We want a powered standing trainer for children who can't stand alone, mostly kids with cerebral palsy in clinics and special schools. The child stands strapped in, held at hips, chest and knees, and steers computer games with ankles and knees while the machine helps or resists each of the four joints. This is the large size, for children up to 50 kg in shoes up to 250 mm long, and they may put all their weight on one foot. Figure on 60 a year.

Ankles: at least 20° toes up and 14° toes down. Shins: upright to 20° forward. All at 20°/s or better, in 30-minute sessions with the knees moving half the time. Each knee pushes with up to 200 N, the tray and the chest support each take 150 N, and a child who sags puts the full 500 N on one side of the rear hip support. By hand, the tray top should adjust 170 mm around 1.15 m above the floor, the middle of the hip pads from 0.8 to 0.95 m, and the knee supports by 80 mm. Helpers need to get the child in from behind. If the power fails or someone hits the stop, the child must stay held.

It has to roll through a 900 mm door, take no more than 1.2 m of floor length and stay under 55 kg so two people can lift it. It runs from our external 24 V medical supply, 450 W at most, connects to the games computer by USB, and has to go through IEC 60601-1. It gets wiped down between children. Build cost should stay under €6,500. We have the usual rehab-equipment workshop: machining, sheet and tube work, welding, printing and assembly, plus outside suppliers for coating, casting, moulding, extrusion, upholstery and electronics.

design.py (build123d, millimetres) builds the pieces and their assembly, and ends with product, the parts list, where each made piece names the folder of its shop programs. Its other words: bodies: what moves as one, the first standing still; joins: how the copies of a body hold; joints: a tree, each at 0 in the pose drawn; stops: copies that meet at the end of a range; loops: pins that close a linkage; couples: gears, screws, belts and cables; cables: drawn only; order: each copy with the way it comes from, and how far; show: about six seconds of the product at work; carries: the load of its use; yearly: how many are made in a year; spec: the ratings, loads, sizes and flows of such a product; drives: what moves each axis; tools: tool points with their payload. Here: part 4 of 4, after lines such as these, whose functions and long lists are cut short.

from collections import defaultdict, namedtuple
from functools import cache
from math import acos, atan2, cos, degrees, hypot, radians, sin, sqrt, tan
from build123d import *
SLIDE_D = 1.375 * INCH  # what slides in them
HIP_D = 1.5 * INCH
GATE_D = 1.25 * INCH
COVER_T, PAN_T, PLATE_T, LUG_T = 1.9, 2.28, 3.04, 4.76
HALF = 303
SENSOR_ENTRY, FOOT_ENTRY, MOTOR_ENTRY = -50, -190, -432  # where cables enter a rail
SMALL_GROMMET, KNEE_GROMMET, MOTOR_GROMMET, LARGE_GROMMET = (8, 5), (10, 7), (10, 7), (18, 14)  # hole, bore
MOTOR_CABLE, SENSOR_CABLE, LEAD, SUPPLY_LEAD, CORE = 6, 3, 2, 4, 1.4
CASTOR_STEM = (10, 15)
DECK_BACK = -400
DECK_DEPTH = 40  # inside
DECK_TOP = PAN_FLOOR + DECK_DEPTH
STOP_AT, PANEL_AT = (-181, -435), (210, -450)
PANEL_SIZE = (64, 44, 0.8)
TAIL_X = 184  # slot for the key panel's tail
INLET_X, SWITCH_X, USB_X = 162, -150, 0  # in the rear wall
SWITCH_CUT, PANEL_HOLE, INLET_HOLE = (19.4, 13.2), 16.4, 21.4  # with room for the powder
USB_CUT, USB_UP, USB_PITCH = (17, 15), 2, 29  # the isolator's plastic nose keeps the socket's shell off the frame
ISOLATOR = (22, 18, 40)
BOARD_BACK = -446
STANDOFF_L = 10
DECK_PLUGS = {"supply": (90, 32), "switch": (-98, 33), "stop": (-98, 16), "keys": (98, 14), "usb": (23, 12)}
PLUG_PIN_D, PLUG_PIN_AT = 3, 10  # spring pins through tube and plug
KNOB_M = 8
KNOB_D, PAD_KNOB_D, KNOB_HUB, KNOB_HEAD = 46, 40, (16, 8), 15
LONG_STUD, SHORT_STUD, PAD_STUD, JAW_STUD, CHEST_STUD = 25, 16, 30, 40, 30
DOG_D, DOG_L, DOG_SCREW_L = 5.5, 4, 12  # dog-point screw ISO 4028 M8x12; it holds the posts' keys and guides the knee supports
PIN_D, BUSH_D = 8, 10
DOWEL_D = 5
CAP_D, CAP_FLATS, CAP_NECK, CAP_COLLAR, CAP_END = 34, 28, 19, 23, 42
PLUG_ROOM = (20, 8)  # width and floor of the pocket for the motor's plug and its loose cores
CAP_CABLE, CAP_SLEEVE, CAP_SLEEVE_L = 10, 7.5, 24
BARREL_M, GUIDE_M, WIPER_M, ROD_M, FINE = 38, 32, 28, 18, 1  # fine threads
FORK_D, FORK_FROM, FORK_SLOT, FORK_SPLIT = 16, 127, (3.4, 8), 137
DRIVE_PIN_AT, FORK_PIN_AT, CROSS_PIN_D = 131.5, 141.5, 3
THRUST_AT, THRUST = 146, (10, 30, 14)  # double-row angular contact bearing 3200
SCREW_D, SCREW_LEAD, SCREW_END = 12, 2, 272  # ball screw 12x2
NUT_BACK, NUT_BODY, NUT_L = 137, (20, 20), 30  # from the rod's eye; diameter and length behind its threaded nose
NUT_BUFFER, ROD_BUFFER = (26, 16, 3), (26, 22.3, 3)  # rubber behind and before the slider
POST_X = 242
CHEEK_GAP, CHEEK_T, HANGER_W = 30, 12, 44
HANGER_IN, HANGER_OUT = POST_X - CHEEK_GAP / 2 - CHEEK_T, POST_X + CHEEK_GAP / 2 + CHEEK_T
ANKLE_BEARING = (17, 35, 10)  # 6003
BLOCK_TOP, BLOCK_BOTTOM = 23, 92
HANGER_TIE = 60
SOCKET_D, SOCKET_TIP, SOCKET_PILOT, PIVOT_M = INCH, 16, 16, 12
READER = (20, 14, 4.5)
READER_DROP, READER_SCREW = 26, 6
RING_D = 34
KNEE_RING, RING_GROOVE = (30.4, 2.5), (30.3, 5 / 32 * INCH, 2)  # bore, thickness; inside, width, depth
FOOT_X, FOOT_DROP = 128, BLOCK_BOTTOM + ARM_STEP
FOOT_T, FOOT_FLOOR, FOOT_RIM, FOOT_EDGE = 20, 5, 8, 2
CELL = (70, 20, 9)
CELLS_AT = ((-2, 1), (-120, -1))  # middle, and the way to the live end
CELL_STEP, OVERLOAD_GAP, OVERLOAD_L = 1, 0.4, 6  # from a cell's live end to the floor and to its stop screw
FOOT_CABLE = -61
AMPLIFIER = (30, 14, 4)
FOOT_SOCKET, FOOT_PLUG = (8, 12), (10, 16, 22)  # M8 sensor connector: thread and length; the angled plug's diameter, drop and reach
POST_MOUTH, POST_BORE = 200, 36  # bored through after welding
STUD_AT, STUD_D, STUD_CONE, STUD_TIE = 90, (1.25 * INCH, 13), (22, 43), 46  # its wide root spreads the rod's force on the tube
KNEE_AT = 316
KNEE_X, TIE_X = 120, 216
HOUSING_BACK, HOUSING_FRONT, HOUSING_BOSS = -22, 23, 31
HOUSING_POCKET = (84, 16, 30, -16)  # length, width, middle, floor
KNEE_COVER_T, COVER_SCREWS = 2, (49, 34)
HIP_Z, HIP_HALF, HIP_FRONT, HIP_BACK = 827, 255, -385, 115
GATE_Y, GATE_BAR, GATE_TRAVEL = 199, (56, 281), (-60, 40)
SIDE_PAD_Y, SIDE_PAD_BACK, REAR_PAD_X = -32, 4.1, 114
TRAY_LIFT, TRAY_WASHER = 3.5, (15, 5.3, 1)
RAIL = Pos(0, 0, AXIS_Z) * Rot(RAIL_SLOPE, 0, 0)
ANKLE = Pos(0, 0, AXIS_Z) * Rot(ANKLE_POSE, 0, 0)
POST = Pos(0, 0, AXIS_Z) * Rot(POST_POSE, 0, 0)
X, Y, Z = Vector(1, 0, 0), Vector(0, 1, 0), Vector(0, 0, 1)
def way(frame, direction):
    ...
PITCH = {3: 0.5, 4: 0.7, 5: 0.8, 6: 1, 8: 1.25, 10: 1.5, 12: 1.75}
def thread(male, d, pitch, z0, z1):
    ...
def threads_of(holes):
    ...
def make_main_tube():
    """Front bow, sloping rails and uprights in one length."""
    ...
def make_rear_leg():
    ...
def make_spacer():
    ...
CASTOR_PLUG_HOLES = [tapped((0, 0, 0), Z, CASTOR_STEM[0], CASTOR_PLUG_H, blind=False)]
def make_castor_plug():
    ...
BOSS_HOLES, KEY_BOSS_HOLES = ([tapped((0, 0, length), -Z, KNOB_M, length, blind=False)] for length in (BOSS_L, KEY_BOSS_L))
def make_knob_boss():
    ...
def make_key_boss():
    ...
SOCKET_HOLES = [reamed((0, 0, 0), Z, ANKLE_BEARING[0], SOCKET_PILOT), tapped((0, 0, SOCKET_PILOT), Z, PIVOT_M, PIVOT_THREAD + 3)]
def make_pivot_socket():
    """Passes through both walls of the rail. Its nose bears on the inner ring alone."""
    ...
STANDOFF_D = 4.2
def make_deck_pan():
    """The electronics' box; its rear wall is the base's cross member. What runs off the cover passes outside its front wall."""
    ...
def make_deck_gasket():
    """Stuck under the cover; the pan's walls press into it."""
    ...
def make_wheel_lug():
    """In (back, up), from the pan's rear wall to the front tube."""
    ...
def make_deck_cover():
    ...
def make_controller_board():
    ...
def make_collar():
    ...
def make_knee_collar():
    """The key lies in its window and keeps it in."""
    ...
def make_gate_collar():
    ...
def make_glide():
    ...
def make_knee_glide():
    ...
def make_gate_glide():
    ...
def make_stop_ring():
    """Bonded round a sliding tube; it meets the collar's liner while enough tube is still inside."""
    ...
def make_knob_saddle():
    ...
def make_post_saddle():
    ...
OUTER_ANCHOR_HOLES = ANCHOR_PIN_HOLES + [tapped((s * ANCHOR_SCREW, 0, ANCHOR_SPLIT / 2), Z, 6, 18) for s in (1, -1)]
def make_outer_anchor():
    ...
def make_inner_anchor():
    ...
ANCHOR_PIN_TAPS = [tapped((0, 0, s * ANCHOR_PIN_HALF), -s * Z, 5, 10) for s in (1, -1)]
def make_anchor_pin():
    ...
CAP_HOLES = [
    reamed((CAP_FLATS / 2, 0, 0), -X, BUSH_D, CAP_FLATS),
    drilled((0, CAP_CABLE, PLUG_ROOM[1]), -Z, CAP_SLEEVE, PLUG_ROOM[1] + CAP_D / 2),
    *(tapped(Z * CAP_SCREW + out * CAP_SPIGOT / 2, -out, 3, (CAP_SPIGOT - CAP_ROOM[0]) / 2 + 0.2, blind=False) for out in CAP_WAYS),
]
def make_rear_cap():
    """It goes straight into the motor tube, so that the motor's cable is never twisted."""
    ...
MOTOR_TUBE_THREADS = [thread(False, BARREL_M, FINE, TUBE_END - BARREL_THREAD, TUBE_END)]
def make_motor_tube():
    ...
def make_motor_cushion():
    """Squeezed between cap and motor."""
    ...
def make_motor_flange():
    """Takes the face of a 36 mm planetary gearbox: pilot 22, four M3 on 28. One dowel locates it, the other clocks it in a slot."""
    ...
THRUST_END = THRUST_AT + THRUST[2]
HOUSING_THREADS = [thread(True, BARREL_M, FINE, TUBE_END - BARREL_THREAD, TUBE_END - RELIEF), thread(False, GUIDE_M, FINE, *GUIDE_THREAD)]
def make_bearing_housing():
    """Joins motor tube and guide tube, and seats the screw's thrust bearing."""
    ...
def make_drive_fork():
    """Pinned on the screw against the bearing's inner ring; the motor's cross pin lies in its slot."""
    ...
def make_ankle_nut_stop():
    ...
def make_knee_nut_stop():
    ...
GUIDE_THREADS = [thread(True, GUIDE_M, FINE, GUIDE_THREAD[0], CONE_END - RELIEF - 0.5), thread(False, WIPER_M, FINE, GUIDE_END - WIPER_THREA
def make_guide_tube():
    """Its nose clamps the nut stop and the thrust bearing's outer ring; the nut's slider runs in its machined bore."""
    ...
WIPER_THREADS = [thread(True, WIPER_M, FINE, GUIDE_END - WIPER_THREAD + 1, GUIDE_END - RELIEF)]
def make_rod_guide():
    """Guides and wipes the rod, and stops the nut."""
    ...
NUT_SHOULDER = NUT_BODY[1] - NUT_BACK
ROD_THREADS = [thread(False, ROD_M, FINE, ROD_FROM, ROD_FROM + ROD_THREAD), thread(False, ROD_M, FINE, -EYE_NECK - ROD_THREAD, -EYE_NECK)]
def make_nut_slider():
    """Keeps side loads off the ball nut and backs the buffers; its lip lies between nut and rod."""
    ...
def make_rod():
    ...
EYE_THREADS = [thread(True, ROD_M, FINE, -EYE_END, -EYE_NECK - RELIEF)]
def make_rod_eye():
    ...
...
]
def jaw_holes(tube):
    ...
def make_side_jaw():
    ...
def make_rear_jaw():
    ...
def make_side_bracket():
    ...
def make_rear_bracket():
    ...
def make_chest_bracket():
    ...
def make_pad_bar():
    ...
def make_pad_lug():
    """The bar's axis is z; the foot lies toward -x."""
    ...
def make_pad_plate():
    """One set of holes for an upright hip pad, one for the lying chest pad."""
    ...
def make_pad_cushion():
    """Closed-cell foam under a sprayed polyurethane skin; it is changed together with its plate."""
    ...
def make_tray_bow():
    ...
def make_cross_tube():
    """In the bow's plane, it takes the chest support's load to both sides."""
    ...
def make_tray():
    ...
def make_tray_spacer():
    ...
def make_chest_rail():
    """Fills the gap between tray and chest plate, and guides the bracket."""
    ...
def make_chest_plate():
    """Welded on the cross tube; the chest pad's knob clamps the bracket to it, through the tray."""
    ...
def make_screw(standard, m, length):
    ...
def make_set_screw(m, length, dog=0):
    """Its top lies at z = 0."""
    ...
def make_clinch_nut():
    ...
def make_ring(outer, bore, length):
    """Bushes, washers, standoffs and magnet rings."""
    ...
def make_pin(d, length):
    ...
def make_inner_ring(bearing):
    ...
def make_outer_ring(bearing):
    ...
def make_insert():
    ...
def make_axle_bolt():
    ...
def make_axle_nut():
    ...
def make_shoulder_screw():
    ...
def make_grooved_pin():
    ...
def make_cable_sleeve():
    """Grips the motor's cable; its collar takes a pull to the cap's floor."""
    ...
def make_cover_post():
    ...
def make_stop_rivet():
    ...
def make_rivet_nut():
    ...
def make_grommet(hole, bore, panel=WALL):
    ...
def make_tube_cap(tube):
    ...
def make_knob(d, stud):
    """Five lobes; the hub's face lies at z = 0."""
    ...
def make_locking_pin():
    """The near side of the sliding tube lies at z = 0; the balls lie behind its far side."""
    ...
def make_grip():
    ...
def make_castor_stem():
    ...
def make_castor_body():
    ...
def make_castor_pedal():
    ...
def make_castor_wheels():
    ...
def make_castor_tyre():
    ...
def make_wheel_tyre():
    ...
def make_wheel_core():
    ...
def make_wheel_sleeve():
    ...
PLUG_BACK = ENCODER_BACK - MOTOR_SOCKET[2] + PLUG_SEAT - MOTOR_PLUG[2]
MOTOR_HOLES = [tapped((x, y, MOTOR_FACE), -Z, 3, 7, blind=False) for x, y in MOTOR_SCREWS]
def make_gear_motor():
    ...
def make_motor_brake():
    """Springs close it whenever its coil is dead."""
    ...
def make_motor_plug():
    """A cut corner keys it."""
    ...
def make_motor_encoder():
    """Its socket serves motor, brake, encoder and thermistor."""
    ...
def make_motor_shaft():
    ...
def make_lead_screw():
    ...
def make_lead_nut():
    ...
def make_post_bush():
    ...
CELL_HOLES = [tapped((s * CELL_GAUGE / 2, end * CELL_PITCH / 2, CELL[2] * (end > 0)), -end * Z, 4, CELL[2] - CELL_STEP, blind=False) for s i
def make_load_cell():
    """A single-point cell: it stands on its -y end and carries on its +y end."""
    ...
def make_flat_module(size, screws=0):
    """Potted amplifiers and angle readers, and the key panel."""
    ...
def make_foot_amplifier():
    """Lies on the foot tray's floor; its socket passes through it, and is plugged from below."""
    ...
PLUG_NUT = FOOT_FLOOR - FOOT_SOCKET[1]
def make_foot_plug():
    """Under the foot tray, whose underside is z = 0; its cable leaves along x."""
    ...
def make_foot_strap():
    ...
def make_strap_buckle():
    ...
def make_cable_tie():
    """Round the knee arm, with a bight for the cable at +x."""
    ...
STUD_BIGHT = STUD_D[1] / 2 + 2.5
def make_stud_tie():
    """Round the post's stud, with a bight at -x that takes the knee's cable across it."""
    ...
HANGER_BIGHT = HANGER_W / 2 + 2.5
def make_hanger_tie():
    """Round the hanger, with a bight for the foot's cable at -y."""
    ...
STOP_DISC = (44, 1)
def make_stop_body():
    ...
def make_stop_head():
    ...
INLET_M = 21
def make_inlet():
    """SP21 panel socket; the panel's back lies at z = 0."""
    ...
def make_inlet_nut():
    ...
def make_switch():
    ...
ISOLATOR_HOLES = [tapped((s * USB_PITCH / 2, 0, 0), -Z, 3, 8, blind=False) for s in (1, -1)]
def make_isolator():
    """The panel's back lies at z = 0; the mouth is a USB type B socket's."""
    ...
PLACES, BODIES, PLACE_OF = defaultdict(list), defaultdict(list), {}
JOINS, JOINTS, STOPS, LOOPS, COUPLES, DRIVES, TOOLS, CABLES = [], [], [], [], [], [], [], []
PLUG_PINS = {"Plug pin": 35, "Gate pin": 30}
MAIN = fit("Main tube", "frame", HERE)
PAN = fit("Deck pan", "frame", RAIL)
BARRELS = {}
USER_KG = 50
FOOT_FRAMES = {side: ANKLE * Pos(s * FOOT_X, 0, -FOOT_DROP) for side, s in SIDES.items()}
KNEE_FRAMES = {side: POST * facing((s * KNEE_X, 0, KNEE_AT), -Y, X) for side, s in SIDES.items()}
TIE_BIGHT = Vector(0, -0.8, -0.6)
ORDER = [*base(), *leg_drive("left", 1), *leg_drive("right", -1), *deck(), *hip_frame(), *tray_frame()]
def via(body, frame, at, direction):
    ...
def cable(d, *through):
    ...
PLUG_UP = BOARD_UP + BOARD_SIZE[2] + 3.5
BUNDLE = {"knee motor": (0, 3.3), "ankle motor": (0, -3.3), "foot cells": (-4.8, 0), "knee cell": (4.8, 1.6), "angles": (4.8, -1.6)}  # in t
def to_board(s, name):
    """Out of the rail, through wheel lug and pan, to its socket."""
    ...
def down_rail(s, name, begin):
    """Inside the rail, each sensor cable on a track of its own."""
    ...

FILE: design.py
def wire_side(side, s):
    foot, cup, stem, post = f"{side} foot", f"{side} knee cup", f"{side} knee stem", f"{side} post"
    for name, level, rise in (("knee", 1, 73), ("ankle", -1, 76)):
        body, at = f"{side} {name} barrel", BARRELS[f"{side} {name}"]
        barrel = [via(body, at, (0, CAP_CABLE, z), -Z) for z in (PLUG_ROOM[1] + 1.5, -CAP_D / 2)]
        for t in (1, -1):
            cable(CORE, via(body, at, (3 * t, 1, PLUG_BACK), -Z), via(body, at, (t, CAP_CABLE, PLUG_ROOM[1] + 1.5), -Z))
        loop = [via("frame", RAIL, (s * HALF, MOTOR_ENTRY, level * up), -level * Z) for up in (rise - 26, 22.3)]
        bow = via("frame", RAIL, (s * HALF, MOTOR_ENTRY + 26, level * rise), -Y)
        cable(MOTOR_CABLE, *barrel, bow, *loop, *to_board(s, f"{name} motor"))

    at = FOOT_FRAMES[side]
    for middle, live in CELLS_AT:
        ends = middle - live * CELL[0] / 2, FOOT_CABLE + live * AMPLIFIER[1] / 2
        cable(LEAD, *(via(foot, at, (0, y, FOOT_FLOOR + 2.5), -live * Y) for y in ends))
    under = [via(foot, at, (s * x, FOOT_CABLE, -FOOT_PLUG[1]), s * X) for x in (FOOT_PLUG[2], 70)]
    under += [via(foot, ANKLE, (s * (POST_X - 10), -HANGER_BIGHT - 14, -FOOT_DROP), (0.5 * s, 0.5, 0.7))]
    under += [via(foot, ANKLE, (s * POST_X, -HANGER_BIGHT, t * 3 - HANGER_TIE), Z) for t in (-1, 1)] + [via(foot, ANKLE, (s * POST_X, -HANGER_BIGHT - 13, 16 - HANGER_TIE), -Y)]
    slack = [via("frame", RAIL, (s * (POST_X + 6), FOOT_ENTRY + 105, -68), (0.1 * s, -1, -0.6)), via("frame", RAIL, (s * (POST_X + 18), FOOT_ENTRY + 38, -72), (0.3 * s, -1, 0.5))]
    entry = [via("frame", RAIL, (s * (HALF - 18), FOOT_ENTRY, -41), s * X), *(via("frame", RAIL, (s * HALF, FOOT_ENTRY, up), Z) for up in (-24, -16))]
    cable(SENSOR_CABLE, *under, *slack, *entry, via("frame", RAIL, (s * (HALF + 1), FOOT_ENTRY - 12, -4.5), -Y), *down_rail(s, "foot cells", FOOT_ENTRY - 60))

    at, (x, y), level = KNEE_FRAMES[side], KNEE_CABLE, HOUSING_BACK - 6.5
    turns = (((CELL[1] / 2, 22, level), X), ((x, 14, level), -Y), ((x, y + 7, level), -Y), ((x, y, level + 7), Z), ((x, y, HOUSING_POCKET[3]), Z))
    cable(LEAD, *(via(cup, at, *turn) for turn in turns))
    leaving = [via(cup, at, (*KNEE_EXIT, z), Z) for z in (HOUSING_POCKET[3] + AMPLIFIER[2], HOUSING_FRONT + 4)] + [via(cup, at, (s * 16, KNEE_EXIT[1], HOUSING_FRONT + 17), s * X)]
    bight = Vector(s * TIE_X, 0, KNEE_AT) + TIE_BIGHT * (SLIDE_D / 2 + 2.5)
    hanging = [via(stem, POST, bight + t * s * X, s * X) for t in (-3, 3)] + [via(stem, POST, (s * (POST_X + 8), -30, KNEE_AT - 26), (s, -0.2, -0.8))]
    hanging += [via(post, POST, (s * (POST_X + 58), -26, POST_MOUTH), -Z), *(via(post, POST, (s * (POST_X + STUD_TIE), -STUD_BIGHT, STUD_AT + t), -Z) for t in (6, -6))]
    entering = lambda up, track: [via("frame", RAIL, (s * (HALF - x), SENSOR_ENTRY, up), s * X) for x in (23, 17)] + [via("frame", RAIL, (s * (HALF - track), SENSOR_ENTRY - 16, up), -Y)]
    cable(SENSOR_CABLE, *leaving, *hanging, via("frame", RAIL, (s * (HALF - 35), SENSOR_ENTRY, 14), -Z), *entering(1.7, 5 + BUNDLE["knee cell"][0]), *down_rail(s, "knee cell", SENSOR_ENTRY - 60))

    front, inner, outer, height = -READER[0] / 2, s * (POST_X + KNEE_READER), s * (HANGER_OUT + READER[2] / 2), READER[2] / 2 - BLOCK_TOP
    turns = (((inner, front, height), -Y), ((inner, -HANGER_W / 2, height), -Y), (((inner + outer) / 2, -HANGER_W / 2 - 11, height), s * X), ((outer, -HANGER_W / 2, height), Y), ((outer, front, height), Y))
    cable(LEAD, *(via(foot, ANKLE, *turn) for turn in turns))
    leaving = [via(foot, ANKLE, (outer, front, -READER_DROP - 4), -Y), via(foot, ANKLE, (outer + 2 * s, -HANGER_W / 2 - 4, -READER_DROP - 16), (0, -0.5, -1))]
    cable(SENSOR_CABLE, *leaving, via("frame", RAIL, (s * (HALF - 33), SENSOR_ENTRY - 4, -16), (0, 0.2, 1)), *entering(-1.7, 5 + BUNDLE["angles"][0]), *down_rail(s, "angles", SENSOR_ENTRY - 60))


def wire_deck():

    def plugged(name, shift, toward, up):
        x, y = DECK_PLUGS[name]
        return [via("frame", RAIL, (x - toward * 12, BOARD_BACK + y + shift, up), toward * X), via("frame", RAIL, (x, BOARD_BACK + y + shift, PLUG_UP), -Z)]

    for t in (1, -1):
        x, y = DECK_PLUGS["supply"]
        start = [via("frame", RAIL, (INLET_X, DECK_BACK - PAN_T - 12, 2 + 4 * t), -Y), via("frame", RAIL, (INLET_X - 14, DECK_BACK - PAN_T - 26, 6 + 4 * t), -X)]
        cable(SUPPLY_LEAD, *start, via("frame", RAIL, (x + 20, BOARD_BACK + y - 3.6 * t, 2), -X), via("frame", RAIL, (x, BOARD_BACK + y - 3.6 * t, PLUG_UP), -X))
        start = [via("frame", RAIL, (SWITCH_X + t * 3.5, DECK_BACK - 20, 2), -Y), via("frame", RAIL, (SWITCH_X + 14, DECK_BACK - 30 + 2 * t, 5), X)]
        cable(LEAD, *start, *plugged("switch", 2 * t, 1, 6))
        for contact in (1, -1):
            cable(LEAD, via("frame", RAIL, (STOP_AT[0] + 6.5, STOP_AT[1] + 2.2 * contact, 2 * t), X), *plugged("stop", 2.5 * contact + 1.25 * t, 1, 8 + 2 * t))
    tail = [via("frame", RAIL, (TAIL_X, PANEL_AT[1], DECK_TOP + COVER_T), -Z), via("frame", RAIL, (TAIL_X - 8, PANEL_AT[1], DECK_TOP - 5), -X)]
    cable(0.4, *tail, *plugged("keys", 0, -1, 10))
    (x, y), end = DECK_PLUGS["usb"], DECK_BACK - PAN_T - ISOLATOR[2]
    turns = (((USB_X, end, USB_UP), -Y), (((USB_X + x) / 2, end - 12, USB_UP), X), ((x, end, USB_UP), Y), ((x, BOARD_BACK + y, PLUG_UP), -Z))
    cable(SENSOR_CABLE, *(via("frame", RAIL, *turn) for turn in turns))


wire_side("left", 1)
wire_side("right", -1)
wire_deck()


if __name__ == "__main__":
    assembly = Compound(children=[
        *[place * make_main_tube() for place in PLACES["Main tube"]],  # Main tube
        *[place * make_rear_leg() for place in PLACES["Rear leg"]],  # Rear leg
        *[place * make_spacer() for place in PLACES["Spacer"]],  # Spacer
        *[place * make_castor_plug() for place in PLACES["Castor plug"]],  # Castor plug
        *[place * make_knob_boss() for place in PLACES["Knob boss"]],  # Knob boss
        *[place * make_key_boss() for place in PLACES["Key boss"]],  # Key boss
        *[place * make_pivot_socket() for place in PLACES["Pivot socket"]],  # Pivot socket
        *[place * make_deck_pan() for place in PLACES["Deck pan"]],  # Deck pan
        *[place * make_wheel_lug() for place in PLACES["Wheel lug"]],  # Wheel lug
        *[place * make_deck_cover() for place in PLACES["Deck cover"]],  # Deck cover
        *[place * make_deck_gasket() for place in PLACES["Deck gasket"]],  # Deck gasket
        *[place * make_controller_board() for place in PLACES["Controller board"]],  # Controller board
        *[place * make_collar() for place in PLACES["Collar"]],  # Collar
        *[place * make_knee_collar() for place in PLACES["Knee collar"]],  # Knee collar
        *[place * make_gate_collar() for place in PLACES["Gate collar"]],  # Gate collar
        *[place * make_glide() for place in PLACES["Glide"]],  # Glide
        *[place * make_knee_glide() for place in PLACES["Knee glide"]],  # Knee glide
        *[place * make_gate_glide() for place in PLACES["Gate glide"]],  # Gate glide
        *[place * make_stop_ring() for place in PLACES["Stop ring"]],  # Stop ring
        *[place * make_knob_saddle() for place in PLACES["Knob saddle"]],  # Knob saddle
        *[place * make_post_saddle() for place in PLACES["Post saddle"]],  # Post saddle
        *[place * make_outer_anchor() for place in PLACES["Outer anchor"]],  # Outer anchor
        *[place * make_inner_anchor() for place in PLACES["Inner anchor"]],  # Inner anchor
        *[place * make_anchor_pin() for place in PLACES["Anchor pin"]],  # Anchor pin
        *[place * make_rear_cap() for place in PLACES["Rear cap"]],  # Rear cap
        *[place * make_motor_tube() for place in PLACES["Motor tube"]],  # Motor tube
        *[place * make_motor_cushion() for place in PLACES["Motor cushion"]],  # Motor cushion
        *[place * make_motor_flange() for place in PLACES["Motor flange"]],  # Motor flange
        *[place * make_bearing_housing() for place in PLACES["Bearing housing"]],  # Bearing housing
        *[place * make_drive_fork() for place in PLACES["Drive fork"]],  # Drive fork
        *[place * make_ankle_nut_stop() for place in PLACES["Ankle nut stop"]],  # Ankle nut stop
        *[place * make_knee_nut_stop() for place in PLACES["Knee nut stop"]],  # Knee nut stop
        *[place * make_guide_tube() for place in PLACES["Guide tube"]],  # Guide tube
        *[place * make_rod_guide() for place in PLACES["Rod guide"]],  # Rod guide
        *[place * make_nut_slider() for place in PLACES["Nut slider"]],  # Nut slider
        *[place * make_rod() for place in PLACES["Rod"]],  # Rod
        *[place * make_rod_eye() for place in PLACES["Rod eye"]],  # Rod eye
        *[place * make_pivot_bolt() for place in PLACES["Pivot bolt"]],  # Pivot bolt
        *[place * make_pivot_sleeve() for place in PLACES["Pivot sleeve"]],  # Pivot sleeve
        *[place * make_inner_cheek() for place in PLACES["Inner cheek"]],  # Inner cheek
        *[place * make_outer_cheek() for place in PLACES["Outer cheek"]],  # Outer cheek
        *[place * make_hanger_block() for place in PLACES["Hanger block"]],  # Hanger block
        *[place * make_foot_arm() for place in PLACES["Foot arm"]],  # Foot arm
        *[place * make_foot_tray() for place in PLACES["Foot tray"]],  # Foot tray
        *[place * make_sole_plate() for place in PLACES["Sole plate"]],  # Sole plate
        *[place * make_sole_mat() for place in PLACES["Sole mat"]],  # Sole mat
        *[place * make_heel_cup() for place in PLACES["Heel cup"]],  # Heel cup
        *[place * make_post_hub() for place in PLACES["Post hub"]],  # Post hub
        *[place * make_post_tube() for place in PLACES["Post tube"]],  # Post tube
        *[place * make_post_stud() for place in PLACES["Post stud"]],  # Post stud
        *[place * make_knee_key() for place in PLACES["Knee key"]],  # Knee key
        *[place * make_knee_stem() for place in PLACES["Knee stem"]],  # Knee stem
        *[place * make_knee_arm() for place in PLACES["Knee arm"]],  # Knee arm
        *[place * make_arm_stop() for place in PLACES["Arm stop"]],  # Arm stop
        *[place * make_knee_housing() for place in PLACES["Knee housing"]],  # Knee housing
        *[place * make_knee_cover() for place in PLACES["Knee cover"]],  # Knee cover
        *[place * make_cup_carrier() for place in PLACES["Cup carrier"]],  # Cup carrier
        *[place * make_knee_cup() for place in PLACES["Knee cup"]],  # Knee cup
        *[place * make_knee_liner() for place in PLACES["Knee liner"]],  # Knee liner
        *[place * make_hip_bow() for place in PLACES["Hip bow"]],  # Hip bow
        *[place * make_left_hip_stem() for place in PLACES["Left hip stem"]],  # Left hip stem
        *[place * make_right_hip_stem() for place in PLACES["Right hip stem"]],  # Right hip stem
        *[place * make_gate_tube() for place in PLACES["Gate tube"]],  # Gate tube
        *[place * make_right_gate_tube() for place in PLACES["Right gate tube"]],  # Right gate tube
        *[place * make_gate_bar() for place in PLACES["Gate bar"]],  # Gate bar
        *[place * make_gate_key() for place in PLACES["Gate key"]],  # Gate key
        *[place * make_key_seat() for place in PLACES["Key seat"]],  # Key seat
        *[place * make_side_bracket() for place in PLACES["Side bracket"]],  # Side bracket
        *[place * make_rear_bracket() for place in PLACES["Rear bracket"]],  # Rear bracket
        *[place * make_chest_bracket() for place in PLACES["Chest bracket"]],  # Chest bracket
        *[place * make_side_jaw() for place in PLACES["Side jaw"]],  # Side jaw
        *[place * make_rear_jaw() for place in PLACES["Rear jaw"]],  # Rear jaw
        *[place * make_pad_bar() for place in PLACES["Pad bar"]],  # Pad bar
        *[place * make_pad_lug() for place in PLACES["Pad lug"]],  # Pad lug
        *[place * make_pad_plate() for place in PLACES["Pad plate"]],  # Pad plate
        *[place * make_pad_cushion() for place in PLACES["Pad cushion"]],  # Pad cushion
        *[place * make_tray_bow() for place in PLACES["Tray bow"]],  # Tray bow
        *[place * make_tray() for place in PLACES["Tray"]],  # Tray
        *[place * make_tray_spacer() for place in PLACES["Tray spacer"]],  # Tray spacer
        *[place * make_chest_rail() for place in PLACES["Chest rail"]],  # Chest rail
        *[place * make_cross_tube() for place in PLACES["Cross tube"]],  # Cross tube
        *[place * make_chest_plate() for place in PLACES["Chest plate"]],  # Chest plate
        *[place * make_gear_motor() for place in PLACES["Gear motor"]],  # Gear motor
        *[place * make_motor_shaft() for place in PLACES["Motor shaft"]],  # Motor shaft
        *[place * make_motor_brake() for place in PLACES["Motor brake"]],  # Motor brake
        *[place * make_motor_encoder() for place in PLACES["Motor encoder"]],  # Motor encoder
        *[place * make_motor_plug() for place in PLACES["Motor plug"]],  # Motor plug
        *[place * make_lead_screw() for place in PLACES["Lead screw"]],  # Lead screw
        *[place * make_lead_nut() for place in PLACES["Lead nut"]],  # Lead nut
        *[place * make_ring(*NUT_BUFFER) for place in PLACES["Nut buffer"]],  # Nut buffer
        *[place * make_ring(*ROD_BUFFER) for place in PLACES["Rod buffer"]],  # Rod buffer
        *[place * make_inner_ring(THRUST) for place in PLACES["Thrust inner ring"]],  # Thrust inner ring
        *[place * make_outer_ring(THRUST) for place in PLACES["Thrust outer ring"]],  # Thrust outer ring
        *[place * make_inner_ring(ANKLE_BEARING) for place in PLACES["Ankle inner ring"]],  # Ankle inner ring
        *[place * make_outer_ring(ANKLE_BEARING) for place in PLACES["Ankle outer ring"]],  # Ankle outer ring
        *[place * make_ring(BUSH_D, PIN_D, 12) for place in PLACES["Eye bush"]],  # Eye bush
        *[place * make_post_bush() for place in PLACES["Post bush"]],  # Post bush
        *[place * make_shoulder_screw() for place in PLACES["Eye screw"]],  # Eye screw
        *[place * make_load_cell() for place in PLACES["Load cell"]],  # Load cell
        *[place * make_flat_module(AMPLIFIER) for place in PLACES["Bridge amplifier"]],  # Bridge amplifier
        *[place * make_foot_amplifier() for place in PLACES["Foot amplifier"]],  # Foot amplifier
        *[place * make_foot_plug() for place in PLACES["Foot plug"]],  # Foot plug
        *[place * make_flat_module(READER, READER_SCREW) for place in PLACES["Angle reader"]],  # Angle reader
        *[place * make_ring(RING_D, SOCKET_D + 0.1, 3) for place in PLACES["Ankle magnet ring"]],  # Ankle magnet ring
        *[place * make_ring(RING_D, *KNEE_RING) for place in PLACES["Knee magnet ring"]],  # Knee magnet ring
        *[place * make_castor_stem() for place in PLACES["Castor stem"]],  # Castor stem
        *[place * make_castor_body() for place in PLACES["Castor body"]],  # Castor body
        *[place * make_castor_pedal() for place in PLACES["Castor pedal"]],  # Castor pedal
        *[place * make_castor_wheels() for place in PLACES["Castor wheels"]],  # Castor wheels
        *[place * make_castor_tyre() for place in PLACES["Castor tyre"]],  # Castor tyre
        *[place * make_wheel_sleeve() for place in PLACES["Wheel sleeve"]],  # Wheel sleeve
        *[place * make_wheel_core() for place in PLACES["Wheel core"]],  # Wheel core
        *[place * make_wheel_tyre() for place in PLACES["Wheel tyre"]],  # Wheel tyre
        *[place * make_axle_bolt() for place in PLACES["Axle bolt"]],  # Axle bolt
        *[place * make_axle_nut() for place in PLACES["Axle nut"]],  # Axle nut
        *[place * make_knob(KNOB_D, LONG_STUD) for place in PLACES["Height knob"]],  # Height knob
        *[place * make_locking_pin() for place in PLACES["Locking pin"]],  # Locking pin
        *[place * make_knob(KNOB_D, CHEST_STUD) for place in PLACES["Chest knob"]],  # Chest knob
        *[place * make_knob(KNOB_D, SHORT_STUD) for place in PLACES["Gate knob"]],  # Gate knob
        *[place * make_knob(KNOB_D, SHORT_STUD) for place in PLACES["Knee knob"]],  # Knee knob
        *[place * make_knob(PAD_KNOB_D, PAD_STUD) for place in PLACES["Pad knob"]],  # Pad knob
        *[place * make_knob(PAD_KNOB_D, JAW_STUD) for place in PLACES["Jaw knob"]],  # Jaw knob
        *[place * make_grip() for place in PLACES["Grip"]],  # Grip
        *[place * make_foot_strap() for place in PLACES["Foot strap"]],  # Foot strap
        *[place * make_strap_buckle() for place in PLACES["Strap buckle"]],  # Strap buckle
        *[place * make_tube_cap(SLIDE_D) for place in PLACES["Arm cap"]],  # Arm cap
        *[place * make_tube_cap(GATE_D) for place in PLACES["Gate cap"]],  # Gate cap
        *[place * make_cable_tie() for place in PLACES["Cable tie"]],  # Cable tie
        *[place * make_stud_tie() for place in PLACES["Stud tie"]],  # Stud tie
        *[place * make_hanger_tie() for place in PLACES["Hanger tie"]],  # Hanger tie
        *[place * make_cable_sleeve() for place in PLACES["Cable sleeve"]],  # Cable sleeve
        *[place * make_grommet(*SMALL_GROMMET, KNEE_COVER_T) for place in PLACES["Small grommet"]],  # Small grommet
        *[place * make_grommet(*KNEE_GROMMET, COVER_T) for place in PLACES["Knee grommet"]],  # Knee grommet
        *[place * make_grommet(*MOTOR_GROMMET, COVER_T) for place in PLACES["Motor grommet"]],  # Motor grommet
        *[place * make_grommet(*LARGE_GROMMET, PAN_T) for place in PLACES["Large grommet"]],  # Large grommet
        *[place * make_grommet(*LARGE_GROMMET, PAN_T) for place in PLACES["Pan grommet"]],  # Pan grommet
        *[place * make_grommet(*LARGE_GROMMET, LUG_T) for place in PLACES["Lug grommet"]],  # Lug grommet
        *[place * make_stop_body() for place in PLACES["Stop button body"]],  # Stop button body
        *[place * make_stop_head() for place in PLACES["Stop button head"]],  # Stop button head
        *[place * make_ring(20, 16, 4) for place in PLACES["Stop button nut"]],  # Stop button nut
        *[place * make_ring(STOP_DISC[0], PANEL_HOLE, STOP_DISC[1]) for place in PLACES["Stop disc"]],  # Stop disc
        *[place * make_flat_module(PANEL_SIZE) for place in PLACES["Key panel"]],  # Key panel
        *[place * make_inlet() for place in PLACES["Supply socket"]],  # Supply socket
        *[place * make_inlet_nut() for place in PLACES["Supply socket nut"]],  # Supply socket nut
        *[place * make_switch() for place in PLACES["Power switch"]],  # Power switch
        *[place * make_isolator() for place in PLACES["USB isolator"]],  # USB isolator
        *[place * make_cover_post() for place in PLACES["Cover post"]],  # Cover post
        *[place * make_ring(STANDOFF_D, 3, STANDOFF_L) for place in PLACES["Board standoff"]],  # Board standoff
        *[place * make_insert() for place in PLACES["Heel insert"]],  # Heel insert
        *[place * make_stop_rivet() for place in PLACES["Stop rivet"]],  # Stop rivet
        *[place * make_rivet_nut() for place in PLACES["Tray nut"]],  # Tray nut
        *[place * make_clinch_nut() for place in PLACES["Pad nut"]],  # Pad nut
        *[place * make_grooved_pin() for place in PLACES["Collar pin"]],  # Collar pin
        *[place * make_ring(*TRAY_WASHER) for place in PLACES["Tray washer"]],  # Tray washer
        *[place * make_pin(DOWEL_D, 20) for place in PLACES["Arm pin"]],  # Arm pin
        *[place * make_pin(PLUG_PIN_D, PLUG_PINS["Plug pin"]) for place in PLACES["Plug pin"]],  # Plug pin
        *[place * make_pin(PLUG_PIN_D, PLUG_PINS["Gate pin"]) for place in PLACES["Gate pin"]],  # Gate pin
        *[place * make_pin(CROSS_PIN_D, FORK_D) for place in PLACES["Cross pin"]],  # Cross pin
        *[place * make_pin(CROSS_PIN_D, 10) for place in PLACES["Flange dowel"]],  # Flange dowel
        *[place * make_pin(DOWEL_D, 40) for place in PLACES["Cheek dowel"]],  # Cheek dowel
        *[place * make_pin(DOWEL_D, 8) for place in PLACES["Anchor dowel"]],  # Anchor dowel
        *[place * make_pin(KNOB_M, 20) for place in PLACES["Chest dowel"]],  # Chest dowel
        *[place * make_set_screw(KNOB_M, DOG_SCREW_L, DOG_L) for place in PLACES["Dog screw"]],  # Dog screw
        *[place * make_set_screw(6, OVERLOAD_L) for place in PLACES["Overload screw"]],  # Overload screw
        *[place * make_screw("ISO7380", 3, 6) for place in PLACES["Board screw"]],  # Board screw
        *[place * make_screw("ISO7380", 3, 8) for place in PLACES["Isolator screw"]],  # Isolator screw
        *[place * make_screw("ISO7380", 4, 8) for place in PLACES["Cover screw"]],  # Cover screw
        *[place * make_screw("ISO10642", 3, 10) for place in PLACES["Motor screw"]],  # Motor screw
        *[place * make_screw("ISO10642", 3, 6) for place in PLACES["Cap screw"]],  # Cap screw
        *[place * make_screw("ISO10642", 3, 10) for place in PLACES["Reader screw"]],  # Reader screw
        *[place * make_screw("ISO10642", 6, 25) for place in PLACES["Cheek screw"]],  # Cheek screw
        *[place * make_screw("ISO4762", 8, 25) for place in PLACES["Arm screw"]],  # Arm screw
        *[place * make_screw("ISO7380", 6, 20) for place in PLACES["Foot screw"]],  # Foot screw
        *[place * make_screw("ISO7380", 4, 10) for place in PLACES["Cell screw"]],  # Cell screw
        *[place * make_screw("ISO10642", 4, 12) for place in PLACES["Sole screw"]],  # Sole screw
        *[place * make_screw("ISO7380", 3, 25) for place in PLACES["Heel screw"]],  # Heel screw
        *[place * make_screw("ISO7380", 5, 10) for place in PLACES["Strap screw"]],  # Strap screw
        *[place * make_screw("ISO7380", 4, 8) for place in PLACES["Toe strap screw"]],  # Toe strap screw
        *[place * make_screw("ISO7380", 5, 10) for place in PLACES["Post screw"]],  # Post screw
        *[place * make_screw("ISO4762", 4, 12) for place in PLACES["Knee cell screw"]],  # Knee cell screw
        *[place * make_screw("ISO7380", 4, 12) for place in PLACES["Cup screw"]],  # Cup screw
        *[place * make_screw("ISO4762", 6, 35) for place in PLACES["Anchor screw"]],  # Anchor screw
        *[place * make_screw("ISO4762", 5, 25) for place in PLACES["Ear screw"]],  # Ear screw
        *[place * make_screw("ISO7380", 5, 8) for place in PLACES["Pin screw"]],  # Pin screw
        *[place * make_screw("ISO4762", 5, 14) for place in PLACES["Pad screw"]],  # Pad screw
        *[place * make_screw("ISO7380", 5, 25) for place in PLACES["Tray screw"]],  # Tray screw
    ])

STEEL, TUBE_STEEL, ALU, ACETAL = "mild steel S235", "structural steel S355", "aluminium 6061-T6", "acetal (POM)"
WHITE, BLACK, PLASTIC, FOAM, GREY = "white paint", "black anodised", "black plastic", "black rubber", "#5c5e60 plastic"
BRIGHT, DARK = "stainless steel", "blackened steel"
GEAR_MOTOR = "planetary gear motor 36 mm, 24 V 60 W, 6:1, 1200 rpm, 0.4 N m, with spring-applied brake 0.14 N m, encoder, thermistor, cross-drilled shaft, 8-pin socket"
LEAD_SCREW = "rolled ball screw 12x2 with machined end and nut 20 x 30, M18x1 nose, Ca 2.2 kN"
THRUST_BEARING = "double-row angular contact ball bearing 3200-2RS, 10 x 30 x 14, C0 4.3 kN"
CASTOR = "twin-wheel castor 100, M10 x 15, brake, 100 kg"
WHEEL = "skate wheel 80 x 24 with two 608 bearings and spacer"
STRAP = "padded ratchet foot strap"
STOP_BUTTON = "latching mushroom stop switch, 16 mm, head 30, 2 NC, 24 V 1 A"


def made(folder, material, finish, **more):
    return {"folder": folder, "material": material, "finish": finish, **more}


def bought(name, material, finish, grams, **more):
    return {"bought": name, "material": material, "finish": finish, "grams": grams, **more}


product = {
    "name": "Interactive standing trainer for children, large frame",
    "yearly": 60,
    "pieces": {
        "Main tube": made("main_tube", TUBE_STEEL, WHITE),
        "Rear leg": made("rear_leg", TUBE_STEEL, WHITE),
        "Spacer": made("spacer", TUBE_STEEL, WHITE),
        "Castor plug": made("castor_plug", STEEL, WHITE, threads=threads_of(CASTOR_PLUG_HOLES)),
        "Knob boss": made("knob_boss", STEEL, WHITE, threads=threads_of(BOSS_HOLES)),
        "Key boss": made("key_boss", STEEL, WHITE, threads=threads_of(KEY_BOSS_HOLES)),
        "Pivot socket": made("pivot_socket", TUBE_STEEL, WHITE, threads=threads_of(SOCKET_HOLES)),
        "Deck pan": made("deck_pan", STEEL, WHITE),
        "Wheel lug": made("wheel_lug", STEEL, WHITE),
        "Deck cover": made("deck_cover", "aluminium 5052-H32", WHITE),
        "Deck gasket": made("deck_gasket", "foam", FOAM),
        "Controller board": made("controller_board", "FR4", "green plastic"),
        "Collar": made("collar", ACETAL, PLASTIC),
        "Knee collar": made("knee_collar", ACETAL, PLASTIC),
        "Gate collar": made("gate_collar", ACETAL, PLASTIC),
        "Glide": made("glide", ACETAL, PLASTIC),
        "Knee glide": made("knee_glide", ACETAL, PLASTIC),
        "Gate glide": made("gate_glide", ACETAL, PLASTIC),
        "Stop ring": made("stop_ring", ALU, "aluminium"),
        "Knob saddle": made("knob_saddle", "ABS", PLASTIC),
        "Post saddle": made("post_saddle", "ABS", PLASTIC),
        "Outer anchor": made("outer_anchor", ALU, BLACK, threads=threads_of(OUTER_ANCHOR_HOLES)),
        "Inner anchor": made("inner_anchor", ALU, BLACK),
        "Anchor pin": made("anchor_pin", "stainless steel 303", "stainless steel", threads=threads_of(ANCHOR_PIN_TAPS)),
        "Rear cap": made("rear_cap", ALU, BLACK, threads=threads_of(CAP_HOLES)),
        "Motor tube": made("motor_tube", ALU, WHITE, threads=MOTOR_TUBE_THREADS),
        "Motor cushion": made("motor_cushion", "rubber NBR", "black rubber"),
        "Motor flange": made("motor_flange", ALU, "aluminium"),
        "Bearing housing": made("bearing_housing", ALU, WHITE, threads=HOUSING_THREADS),
        "Drive fork": made("drive_fork", "steel C45", "blackened steel"),
        "Ankle nut stop": made("ankle_nut_stop", ALU, "aluminium"),
        "Knee nut stop": made("knee_nut_stop", ALU, "aluminium"),
        "Guide tube": made("guide_tube", ALU, WHITE, threads=GUIDE_THREADS),
        "Rod guide": made("rod_guide", ACETAL, PLASTIC, threads=WIPER_THREADS),
        "Rod": made("rod", "stainless steel 304", BRIGHT, threads=ROD_THREADS),
        "Rod eye": made("rod_eye", ALU, BLACK, threads=EYE_THREADS),
        "Pivot bolt": made("pivot_bolt", "alloy steel 42CrMo4", "nickel", threads=PIVOT_THREADS),
        "Pivot sleeve": made("pivot_sleeve", "stainless steel 420", "stainless steel"),
        "Inner cheek": made("inner_cheek", ALU, BLACK),
        "Outer cheek": made("outer_cheek", ALU, BLACK, threads=threads_of(OUTER_CHEEK_HOLES)),
        "Hanger block": made("hanger_block", ALU, BLACK, threads=threads_of(BLOCK_HOLES)),
        "Foot arm": made("foot_arm", "aluminium 7075-T6", BLACK, threads=threads_of(ARM_EYE)),
        "Foot tray": made("foot_tray", ALU, BLACK, threads=threads_of(FOOT_TRAY_HOLES)),
        "Sole plate": made("sole_plate", ALU, BLACK),
        "Sole mat": made("sole_mat", "rubber EPDM", "black rubber"),
        "Heel cup": made("heel_cup", "ABS", PLASTIC),
        "Post hub": made("post_hub", ALU, BLACK, threads=threads_of(HUB_HOLES)),
        "Post tube": made("post_tube", TUBE_STEEL, WHITE),
        "Post stud": made("post_stud", TUBE_STEEL, WHITE, threads=threads_of(STUD_HOLES)),
        "Knee key": made("knee_key", "steel C45", DARK),
        "Knee stem": made("knee_stem", TUBE_STEEL, WHITE),
        "Knee arm": made("knee_arm", TUBE_STEEL, WHITE),
        "Arm stop": made("arm_stop", ACETAL, PLASTIC),

        "Knee housing": made("knee_housing", ALU, BLACK, threads=threads_of(KNEE_HOUSING_HOLES + HOUSING_DOGS)),
        "Knee cover": made("knee_cover", "ABS", PLASTIC),
        "Cup carrier": made("cup_carrier", ALU, "aluminium", threads=threads_of(CARRIER_HOLES)),
        "Knee cup": made("knee_cup", "ABS", PLASTIC),
        "Knee liner": made("knee_liner", "foam", FOAM),
        "Hip bow": made("hip_bow", TUBE_STEEL, WHITE),
        "Left hip stem": made("left_hip_stem", STEEL, WHITE),
        "Right hip stem": made("right_hip_stem", STEEL, WHITE),
        "Gate tube": made("gate_tube", TUBE_STEEL, WHITE),
        "Right gate tube": made("right_gate_tube", TUBE_STEEL, WHITE),
        "Gate bar": made("gate_bar", TUBE_STEEL, WHITE),
        "Side bracket": made("side_bracket", ALU, BLACK, threads=threads_of(CLAMP_HOLES)),
        "Rear bracket": made("rear_bracket", ALU, BLACK, threads=threads_of(CLAMP_HOLES)),
        "Chest bracket": made("chest_bracket", ALU, BLACK, threads=threads_of(CHEST_HOLES)),
        "Side jaw": made("side_jaw", ALU, BLACK, threads=threads_of(jaw_holes(HIP_D))),
        "Rear jaw": made("rear_jaw", ALU, BLACK, threads=threads_of(jaw_holes(GATE_D))),
        "Pad bar": made("pad_bar", ALU, BLACK),
        "Pad lug": made("pad_lug", ALU, BLACK),
        "Pad plate": made("pad_plate", "aluminium 5052-H32", BLACK),
        "Pad cushion": made("pad_cushion", "foam", FOAM),
        "Tray bow": made("tray_bow", STEEL, WHITE),
        "Tray": made("tray", "PC", "clear"),
        "Tray spacer": made("tray_spacer", ACETAL, PLASTIC),
        "Chest rail": made("chest_rail", "aluminium 5052-H32", BLACK),
        "Nut slider": made("nut_slider", ACETAL, PLASTIC),
        "Gate key": made("gate_key", "steel C45", DARK),
        "Key seat": made("key_seat", TUBE_STEEL, WHITE),
        "Cross tube": made("cross_tube", TUBE_STEEL, WHITE),
        "Chest plate": made("chest_plate", TUBE_STEEL, WHITE),
        "Gear motor": bought(GEAR_MOTOR, "steel", "steel", 360, threads=threads_of(MOTOR_HOLES)),
        "Motor shaft": bought(GEAR_MOTOR, "steel C45", "steel", 8),
        "Motor brake": bought(GEAR_MOTOR, "steel", DARK, 50),
        "Motor encoder": bought(GEAR_MOTOR, "PA6", PLASTIC, 5),
        "Motor plug": bought("keyed crimp plug, 2 x 4 ways, 2 mm pitch, 4.5 A", "PA6", "white plastic", 0.8),
        "Lead screw": bought(LEAD_SCREW, "bearing steel 100Cr6", "steel", 105, threads=[thread(True, SCREW_D, SCREW_LEAD, THRUST_END + 2, SCREW_END)]),
        "Lead nut": bought(LEAD_SCREW, "bearing steel 100Cr6", "steel", 42, threads=[thread(False, SCREW_D, SCREW_LEAD, -NUT_BACK, NUT_L - NUT_BACK), thread(True, ROD_M, FINE, NUT_SHOULDER, NUT_L - NUT_BACK)]),
        "Nut buffer": bought("flat rubber washer 16 x 26 x 3, NBR", "rubber NBR", "black rubber", 1.2),
        "Rod buffer": bought("flat rubber washer 22 x 26 x 3, NBR", "rubber NBR", "black rubber", 0.5),
        "Thrust inner ring": bought(THRUST_BEARING, "bearing steel 100Cr6", "steel", 14),
        "Thrust outer ring": bought(THRUST_BEARING, "bearing steel 100Cr6", "steel", 37),
        "Ankle inner ring": {"bought": "BEARING 6003"},
        "Ankle outer ring": {"bought": "BEARING 6003"},
        "Eye bush": bought("wrapped composite bush 8 x 10 x 12", "steel, bronze and PTFE", "bronze", 2.6),
        "Post bush": bought("flanged composite bush 20 x 23 x 11.5, flange 30", "mild steel strip with sintered bronze and PTFE lining", "tin-plated steel", 12),
        "Eye screw": bought("shoulder screw 8 x 25, M6, ISO 7379, 12.9", "alloy steel 12.9", BRIGHT, 17, threads=[thread(True, 6, 1, -2.6, -11)]),
        "Load cell": bought("single-point load cell 1000 N, 70 x 20 x 9, 4 x M4, 3.3 V", "stainless steel", "stainless steel", 70, threads=threads_of(CELL_HOLES)),
        "Bridge amplifier": bought("potted two-channel bridge amplifier with 4-pin socket, 3.3 V 0.05 W", "epoxy", PLASTIC, 4),
        "Foot amplifier": bought("potted two-channel bridge amplifier with 4-pin M8 socket, 3.3 V 0.05 W", "epoxy", PLASTIC, 6, threads=[thread(True, FOOT_SOCKET[0], 1, 0, -FOOT_SOCKET[1])]),
        "Foot plug": bought("angled 4-pin M8 sensor plug with knurled nut, moulded on its cable", "TPU", PLASTIC, 5, threads=[thread(False, FOOT_SOCKET[0], 1, -1, PLUG_NUT)]),
        "Angle reader": bought("absolute Hall angle sensor, off-axis reader 3.3 V 0.05 W", "epoxy", PLASTIC, 3),
        "Ankle magnet ring": bought("diametral magnet ring 34 x 25.5 x 3", "bonded NdFeB", "dark grey plastic", 7),
        "Knee magnet ring": bought("diametral magnet ring 34 x 30.4 x 2.5", "bonded NdFeB", "dark grey plastic", 2.7),
        "Castor stem": bought(CASTOR, "zinc steel", GREY, 70, threads=[thread(True, CASTOR_STEM[0], PITCH[10], 0, CASTOR_STEM[1])]),
        "Castor body": bought(CASTOR, "PA6", "white plastic", 140),
        "Castor pedal": bought(CASTOR, "PA6", GREY, 20),
        "Castor wheels": bought(CASTOR, "PA6", "white plastic", 150),
        "Castor tyre": bought(CASTOR, "TPU", GREY, 38),
        "Wheel sleeve": bought(WHEEL, "steel", "steel", 22),
        "Wheel core": bought(WHEEL, "PA6", "#3c3e40 plastic", 42),
        "Wheel tyre": bought(WHEEL, "TPU", "#85878a plastic", 65),
        "Axle bolt": {"bought": "ISO4017 M8x75"},
        "Axle nut": {"bought": "ISO7040 M8"},
        "Height knob": bought("five-lobe star knob 46, M8x25 stud", "PA6 on zinc steel", PLASTIC, 36, threads=[thread(True, KNOB_M, PITCH[KNOB_M], 0, -LONG_STUD)]),
        "Chest knob": bought("five-lobe star knob 46, M8x30 stud", "PA6 on zinc steel", PLASTIC, 38, threads=[thread(True, KNOB_M, PITCH[KNOB_M], 0, -CHEST_STUD)]),
        "Gate knob": bought("five-lobe star knob 46, M8x16 stud", "PA6 on zinc steel", PLASTIC, 33, threads=[thread(True, KNOB_M, PITCH[KNOB_M], 0, -SHORT_STUD)]),
        "Knee knob": bought("five-lobe star knob 46, M8x16 stud", "PA6 on zinc steel", PLASTIC, 33, threads=[thread(True, KNOB_M, PITCH[KNOB_M], 0, -SHORT_STUD)]),
        "Pad knob": bought("five-lobe star knob 40, M8x30 stud", "PA6 on zinc steel", PLASTIC, 33, threads=[thread(True, KNOB_M, PITCH[KNOB_M], 0, -PAD_STUD)]),
        "Jaw knob": bought("five-lobe star knob 40, M8x40 stud", "PA6 on zinc steel", PLASTIC, 37, threads=[thread(True, KNOB_M, PITCH[KNOB_M], 0, -JAW_STUD)]),
        "Locking pin": bought("ball-lock pin 8, grip 45, with push button", "stainless steel", BRIGHT, 40),
        "Grip": bought("foam grip tube 35 x 41", "foam", FOAM, 30),
        "Foot strap": bought(STRAP, "TPU and foam", FOAM, 45),
        "Strap buckle": bought(STRAP, "aluminium", "chrome", 22),
        "Arm cap": bought("tube end plug for tube dia. 35 x 1-2.5", "polyethylene", PLASTIC, 5),
        "Gate cap": bought("tube end plug for tube dia. 32 x 1-2.5", "polyethylene", PLASTIC, 4),
        "Cable tie": bought("cable tie 3.6 x 200, nylon, 180 N", "PA6", PLASTIC, 0.7, flexible=True),
        "Stud tie": bought("cable tie 3.6 x 140, nylon, 180 N", "PA6", PLASTIC, 0.4, flexible=True),
        "Hanger tie": bought("cable tie 3.6 x 300, nylon, 180 N", "PA6", PLASTIC, 1, flexible=True),
        "Cable sleeve": bought("rubber cable sleeve with collar, 6 x 7.5 x 24", "rubber", "black rubber", 0.5),
        "Small grommet": bought("rubber grommet for a 8 mm hole, 8 x 5, 2 mm panel", "rubber", "black rubber", 1),
        "Knee grommet": bought("rubber grommet for a 10 mm hole, 10 x 7, 2 mm panel", "rubber", "black rubber", 1),
        "Motor grommet": bought("rubber grommet for a 10 mm hole, 10 x 7, 2 mm panel", "rubber", "black rubber", 1),
        "Large grommet": bought("rubber grommet for a 18 mm hole, 18 x 14, 2.5 mm panel", "rubber", "black rubber", 1),
        "Pan grommet": bought("rubber grommet for a 18 mm hole, 18 x 14, 2.5 mm panel", "rubber", "black rubber", 1),
        "Lug grommet": bought("rubber grommet for a 18 mm hole, 18 x 14, 5 mm panel", "rubber", "black rubber", 1),
        "Stop button body": bought(STOP_BUTTON, "PA6", PLASTIC, 12, threads=[thread(True, 16, 1, 0, -10)]),
        "Stop button head": bought(STOP_BUTTON, "PC", "#c0202c plastic", 8),
        "Stop button nut": bought("fixing ring M16x1 of the stop button", "PA6", PLASTIC, 1, threads=[thread(False, 16, 1, 0, 4)]),
        "Stop disc": bought("yellow backing disc 44 for a 16 mm stop button", "PC", "#f0b410 plastic", 2),
        "Key panel": bought("self-adhesive membrane keypad with LEDs, 3.3 V", "PET", "#e4e6ea plastic", 4),
        "Supply socket": bought("sealed circular panel socket SP21, 2 pins, 30 A, IP68", "PA6", PLASTIC, 14, threads=[thread(True, INLET_M, 1, 0, 11.5)]),
        "Supply socket nut": bought("panel nut M21x1", "PA6", PLASTIC, 1, threads=[thread(False, INLET_M, 1, 0, 3)]),
        "Power switch": bought("rectangular rocker switch 21 x 15, cut-out 19.2 x 13, 1-pole, 10 A", "PA6", PLASTIC, 4),
        "USB isolator": bought("medical USB 2.0 isolator, 4 kV, IEC 60601-1, panel mount, type B socket, with lead", "ABS", PLASTIC, 20, threads=threads_of(ISOLATOR_HOLES)),
        "Cover post": bought("brass pillar 40 long, tapped M4 at both ends", "brass", "brass", 12.8, threads=[thread(False, 4, 0.7, 0, 10), thread(False, 4, 0.7, DECK_DEPTH, DECK_DEPTH - 10)]),
        "Board standoff": {"bought": "STANDOFF M3x10"},
        "Heel insert": {"bought": "INSERT M3x5"},
        "Stop rivet": bought("blind rivet 4 x 8, dome, steel", "zinc steel", "zinc steel", 1, set=True),
        "Tray nut": bought("blind rivet nut M5, flat head, sheet 0.5-3, steel", "zinc steel", "zinc steel", 2, threads=[thread(False, 5, 0.8, -6.5, -12)]),
        "Pad nut": {"bought": "CLINCH M5"},
        "Collar pin": bought("grooved pin 2.5 x 3, round head, steel, ISO 8746", "zinc steel", "zinc steel", 0.3),
        "Tray washer": bought("large washer ISO7093 M5, 15 x 1, zinc steel", "zinc steel", "zinc steel", 1.2),
        "Arm pin": bought("slotted spring pin ISO 8752 5 x 20, heavy duty", "spring steel", DARK, 1.9),
        "Plug pin": bought("slotted spring pin ISO 8752 3 x 35", "spring steel", DARK, 1.2),
        "Gate pin": bought("slotted spring pin ISO 8752 3 x 30", "spring steel", DARK, 1),
        "Cross pin": bought("slotted spring pin ISO 8752 3 x 16, heavy duty", "spring steel", DARK, 0.6),
        "Flange dowel": {"bought": "ISO2338 3x10"},
        "Cheek dowel": {"bought": "ISO2338 5x40"},
        "Anchor dowel": {"bought": "ISO2338 5x8"},
        "Chest dowel": bought("slotted spring pin ISO 8752 8 x 20", "spring steel", "blackened steel", 4.6),
        "Dog screw": bought("dog-point set screw M8x12, ISO 4028, 45H", "alloy steel", DARK, 3.3, threads=[thread(True, KNOB_M, PITCH[KNOB_M], 0, DOG_L - DOG_SCREW_L)]),
        "Overload screw": {"bought": "ISO4026 M6x6", "finish": DARK},
        "Board screw": {"bought": "ISO7380 M3x6", "finish": BRIGHT},
        "Isolator screw": {"bought": "ISO7380 M3x8", "finish": BRIGHT},
        "Cover screw": {"bought": "ISO7380 M4x8", "finish": BRIGHT},
        "Motor screw": {"bought": "ISO10642 M3x10", "finish": BRIGHT},
        "Cap screw": {"bought": "ISO10642 M3x6", "finish": WHITE},
        "Reader screw": {"bought": "ISO10642 M3x10", "finish": BRIGHT},
        "Cheek screw": {"bought": "ISO10642 M6x25", "finish": DARK},
        "Arm screw": {"bought": "ISO4762 M8x25", "finish": BRIGHT},
        "Foot screw": {"bought": "ISO7380 M6x20", "finish": BRIGHT},
        "Cell screw": {"bought": "ISO7380 M4x10", "finish": BRIGHT},
        "Sole screw": {"bought": "ISO10642 M4x12", "finish": BRIGHT},
        "Heel screw": {"bought": "ISO7380 M3x25", "finish": BRIGHT},
        "Strap screw": {"bought": "ISO7380 M5x10", "finish": BRIGHT},
        "Toe strap screw": {"bought": "ISO7380 M4x8", "finish": BRIGHT},
        "Post screw": {"bought": "ISO7380 M5x10", "finish": BRIGHT},
        "Knee cell screw": {"bought": "ISO4762 M4x12", "finish": BRIGHT},
        "Cup screw": {"bought": "ISO7380 M4x12", "finish": BRIGHT},
        "Anchor screw": {"bought": "ISO4762 M6x35", "finish": BRIGHT},
        "Ear screw": {"bought": "ISO4762 M5x25", "finish": DARK},
        "Pin screw": {"bought": "ISO7380 M5x8", "finish": BRIGHT},
        "Pad screw": {"bought": "ISO4762 M5x14", "finish": DARK},
        "Tray screw": {"bought": "ISO7380 M5x25", "finish": BRIGHT},
    },
    "bodies": BODIES,
    "joins": JOINS,
    "joints": JOINTS,
    "stops": STOPS,
    "loops": LOOPS,
    "couples": COUPLES,
    "drives": DRIVES,
    "tools": TOOLS,
    # Supply: 24 V, 20 A from a double-insulated medical supply through the SP21 socket, two 4 mm2 leads, J1 and fuse F1, 20 A; no mains, so no earth.
    # Rails: motor rail 24 V, 16 A from F1 through relay K1, charged through a resistor before K1 closes;
    # +24 V, 1 A from F1 through fuse F2 and the rocker switch (regulators); coil rail 24 V, 0.8 A from it through the stop button and Q3 (K1, charging, brakes);
    # +5 V, 1 A from U5 (encoders); +3.3 V, 0.5 A from U6 (controller U7, supervisor U10, sensors, keys).
    # Motors (24 V, 3.3 A rated; 3.5 A peak at the ankles, 4.2 A at the knees; all four at once) and their encoders: bridges U1 to U4 and timer inputs of U7.
    # Brakes (24 V, 4 W to lift, held at 1 W): four switches, Q6 to Q13, worked by U7, from the coil rail. Each holds 2.6 kN in the rod, twice the peak.
    # Motor, brake, encoder and thermistor share one cable of 2 x 0.5 + 6 x 0.14 mm2, to J11, J21 (knees, eight ways) and J12, J22 (ankles, ten ways).
    # What the motors feed back is burnt above 26.9 V by comparator U9 and Q2 in two resistors.
    # Second channel: U10 reads the four angles, currents and thermistors, the motor rail and the chopper through inputs of its own, and has watchdog U11.
    # It keeps each child's limits of foot, post, shin against foot, and torque, taught at the key panel with the knee supports set; without them it permits nothing.
    # At a limit, at 60 C on a motor, if Q2 conducts under 26 V or for 3 s, or if U7 falls silent, it opens Q3 and Q5: K1 drops, the bridges go off, the brakes close.
    # U7 keeps inside the same limits, checks the angles against the encoders, and drops K1 and the brakes by itself if U10 falls silent.
    # Duty: 30 minutes with the full knee load moving half of the time, which warms a barrel to 43 C; U7 slows the drive from 50 C on its motor.
    # Heel and toe cells: leads to the amplifier under the sole, then one four-core cable from its M8 socket to analogue inputs, J13, J23 (four ways).
    # Knee cell: lead to the amplifier in its housing, then one three-core cable to an analogue input, J14, J24 (three ways).
    # Angle readers: the knee's lead ends at the ankle's, then one screened four-core cable to analogue inputs, J15, J25 (five ways).
    # Each analogue input is filtered and pulled to a rail: a broken wire reads outside the sensor's span, and stops the drives.
    # Motors and amplifiers unplug at their own sockets. The crimped contacts snap into their plugs once a cable is threaded.
    # Stop button, J3, the only JST VH socket: one contact breaks the coil rail, the other switches all bridges off at DRVOFF.
    # U7 stays alive, reads both contacts and the motor rail, and refuses to start if they disagree.
    # U7 also adds up each ball screw's turns and force, and refuses to start at the wear limit.
    # Key panel: flat tail to J4. The games computer plugs into the USB isolator in the rear wall and powers it; the isolator's lead goes to J5, the only JST PH socket.
    "cables": CABLES,
    "order": ORDER,
    "carries": [{"on": ["Sole mat-1", "Sole mat-2"], "newtons": 10 * USER_KG}],
    "show": [
        {"move": {"left ankle": -29, "left knee": -3, "right ankle": 9, "right knee": -3}, "seconds": 1.4},
        {"move": {"left ankle": 9, "right ankle": -29}, "seconds": 1.7},
        {"move": {"left ankle": -6, "left knee": 28, "right ankle": -6, "right knee": -3}, "seconds": 1.4},
        {"move": {"left knee": -3, "right knee": 28}, "seconds": 1.4},
        {"move": {"left ankle": 0, "left knee": 0, "right ankle": 0, "right knee": 0}, "seconds": 1.2},
    ],
    "spec": {
        "grams": 49000,
        "volts": 24,
        "watts": 450,
        "loads": [
            {"on": "Sole mat-1", "newtons": 10 * USER_KG, "way": [0, 0, -1], "at": TOOLS[0]["at"]},
            {"on": "Knee liner-1", "newtons": 200, "way": list(way(POST, -Y))},
            {"on": "Tray-1", "newtons": 150, "way": [0, 0, -1]},
            {"on": "Chest bracket-1", "newtons": 150, "way": [0, 0, -1]},
            {"on": "Gate bar-1", "newtons": 10 * USER_KG, "way": [0, 0, -1], "at": [REAR_PAD_X, GATE_Y, HIP_Z + GATE_D / 2]},
        ],
    },
}
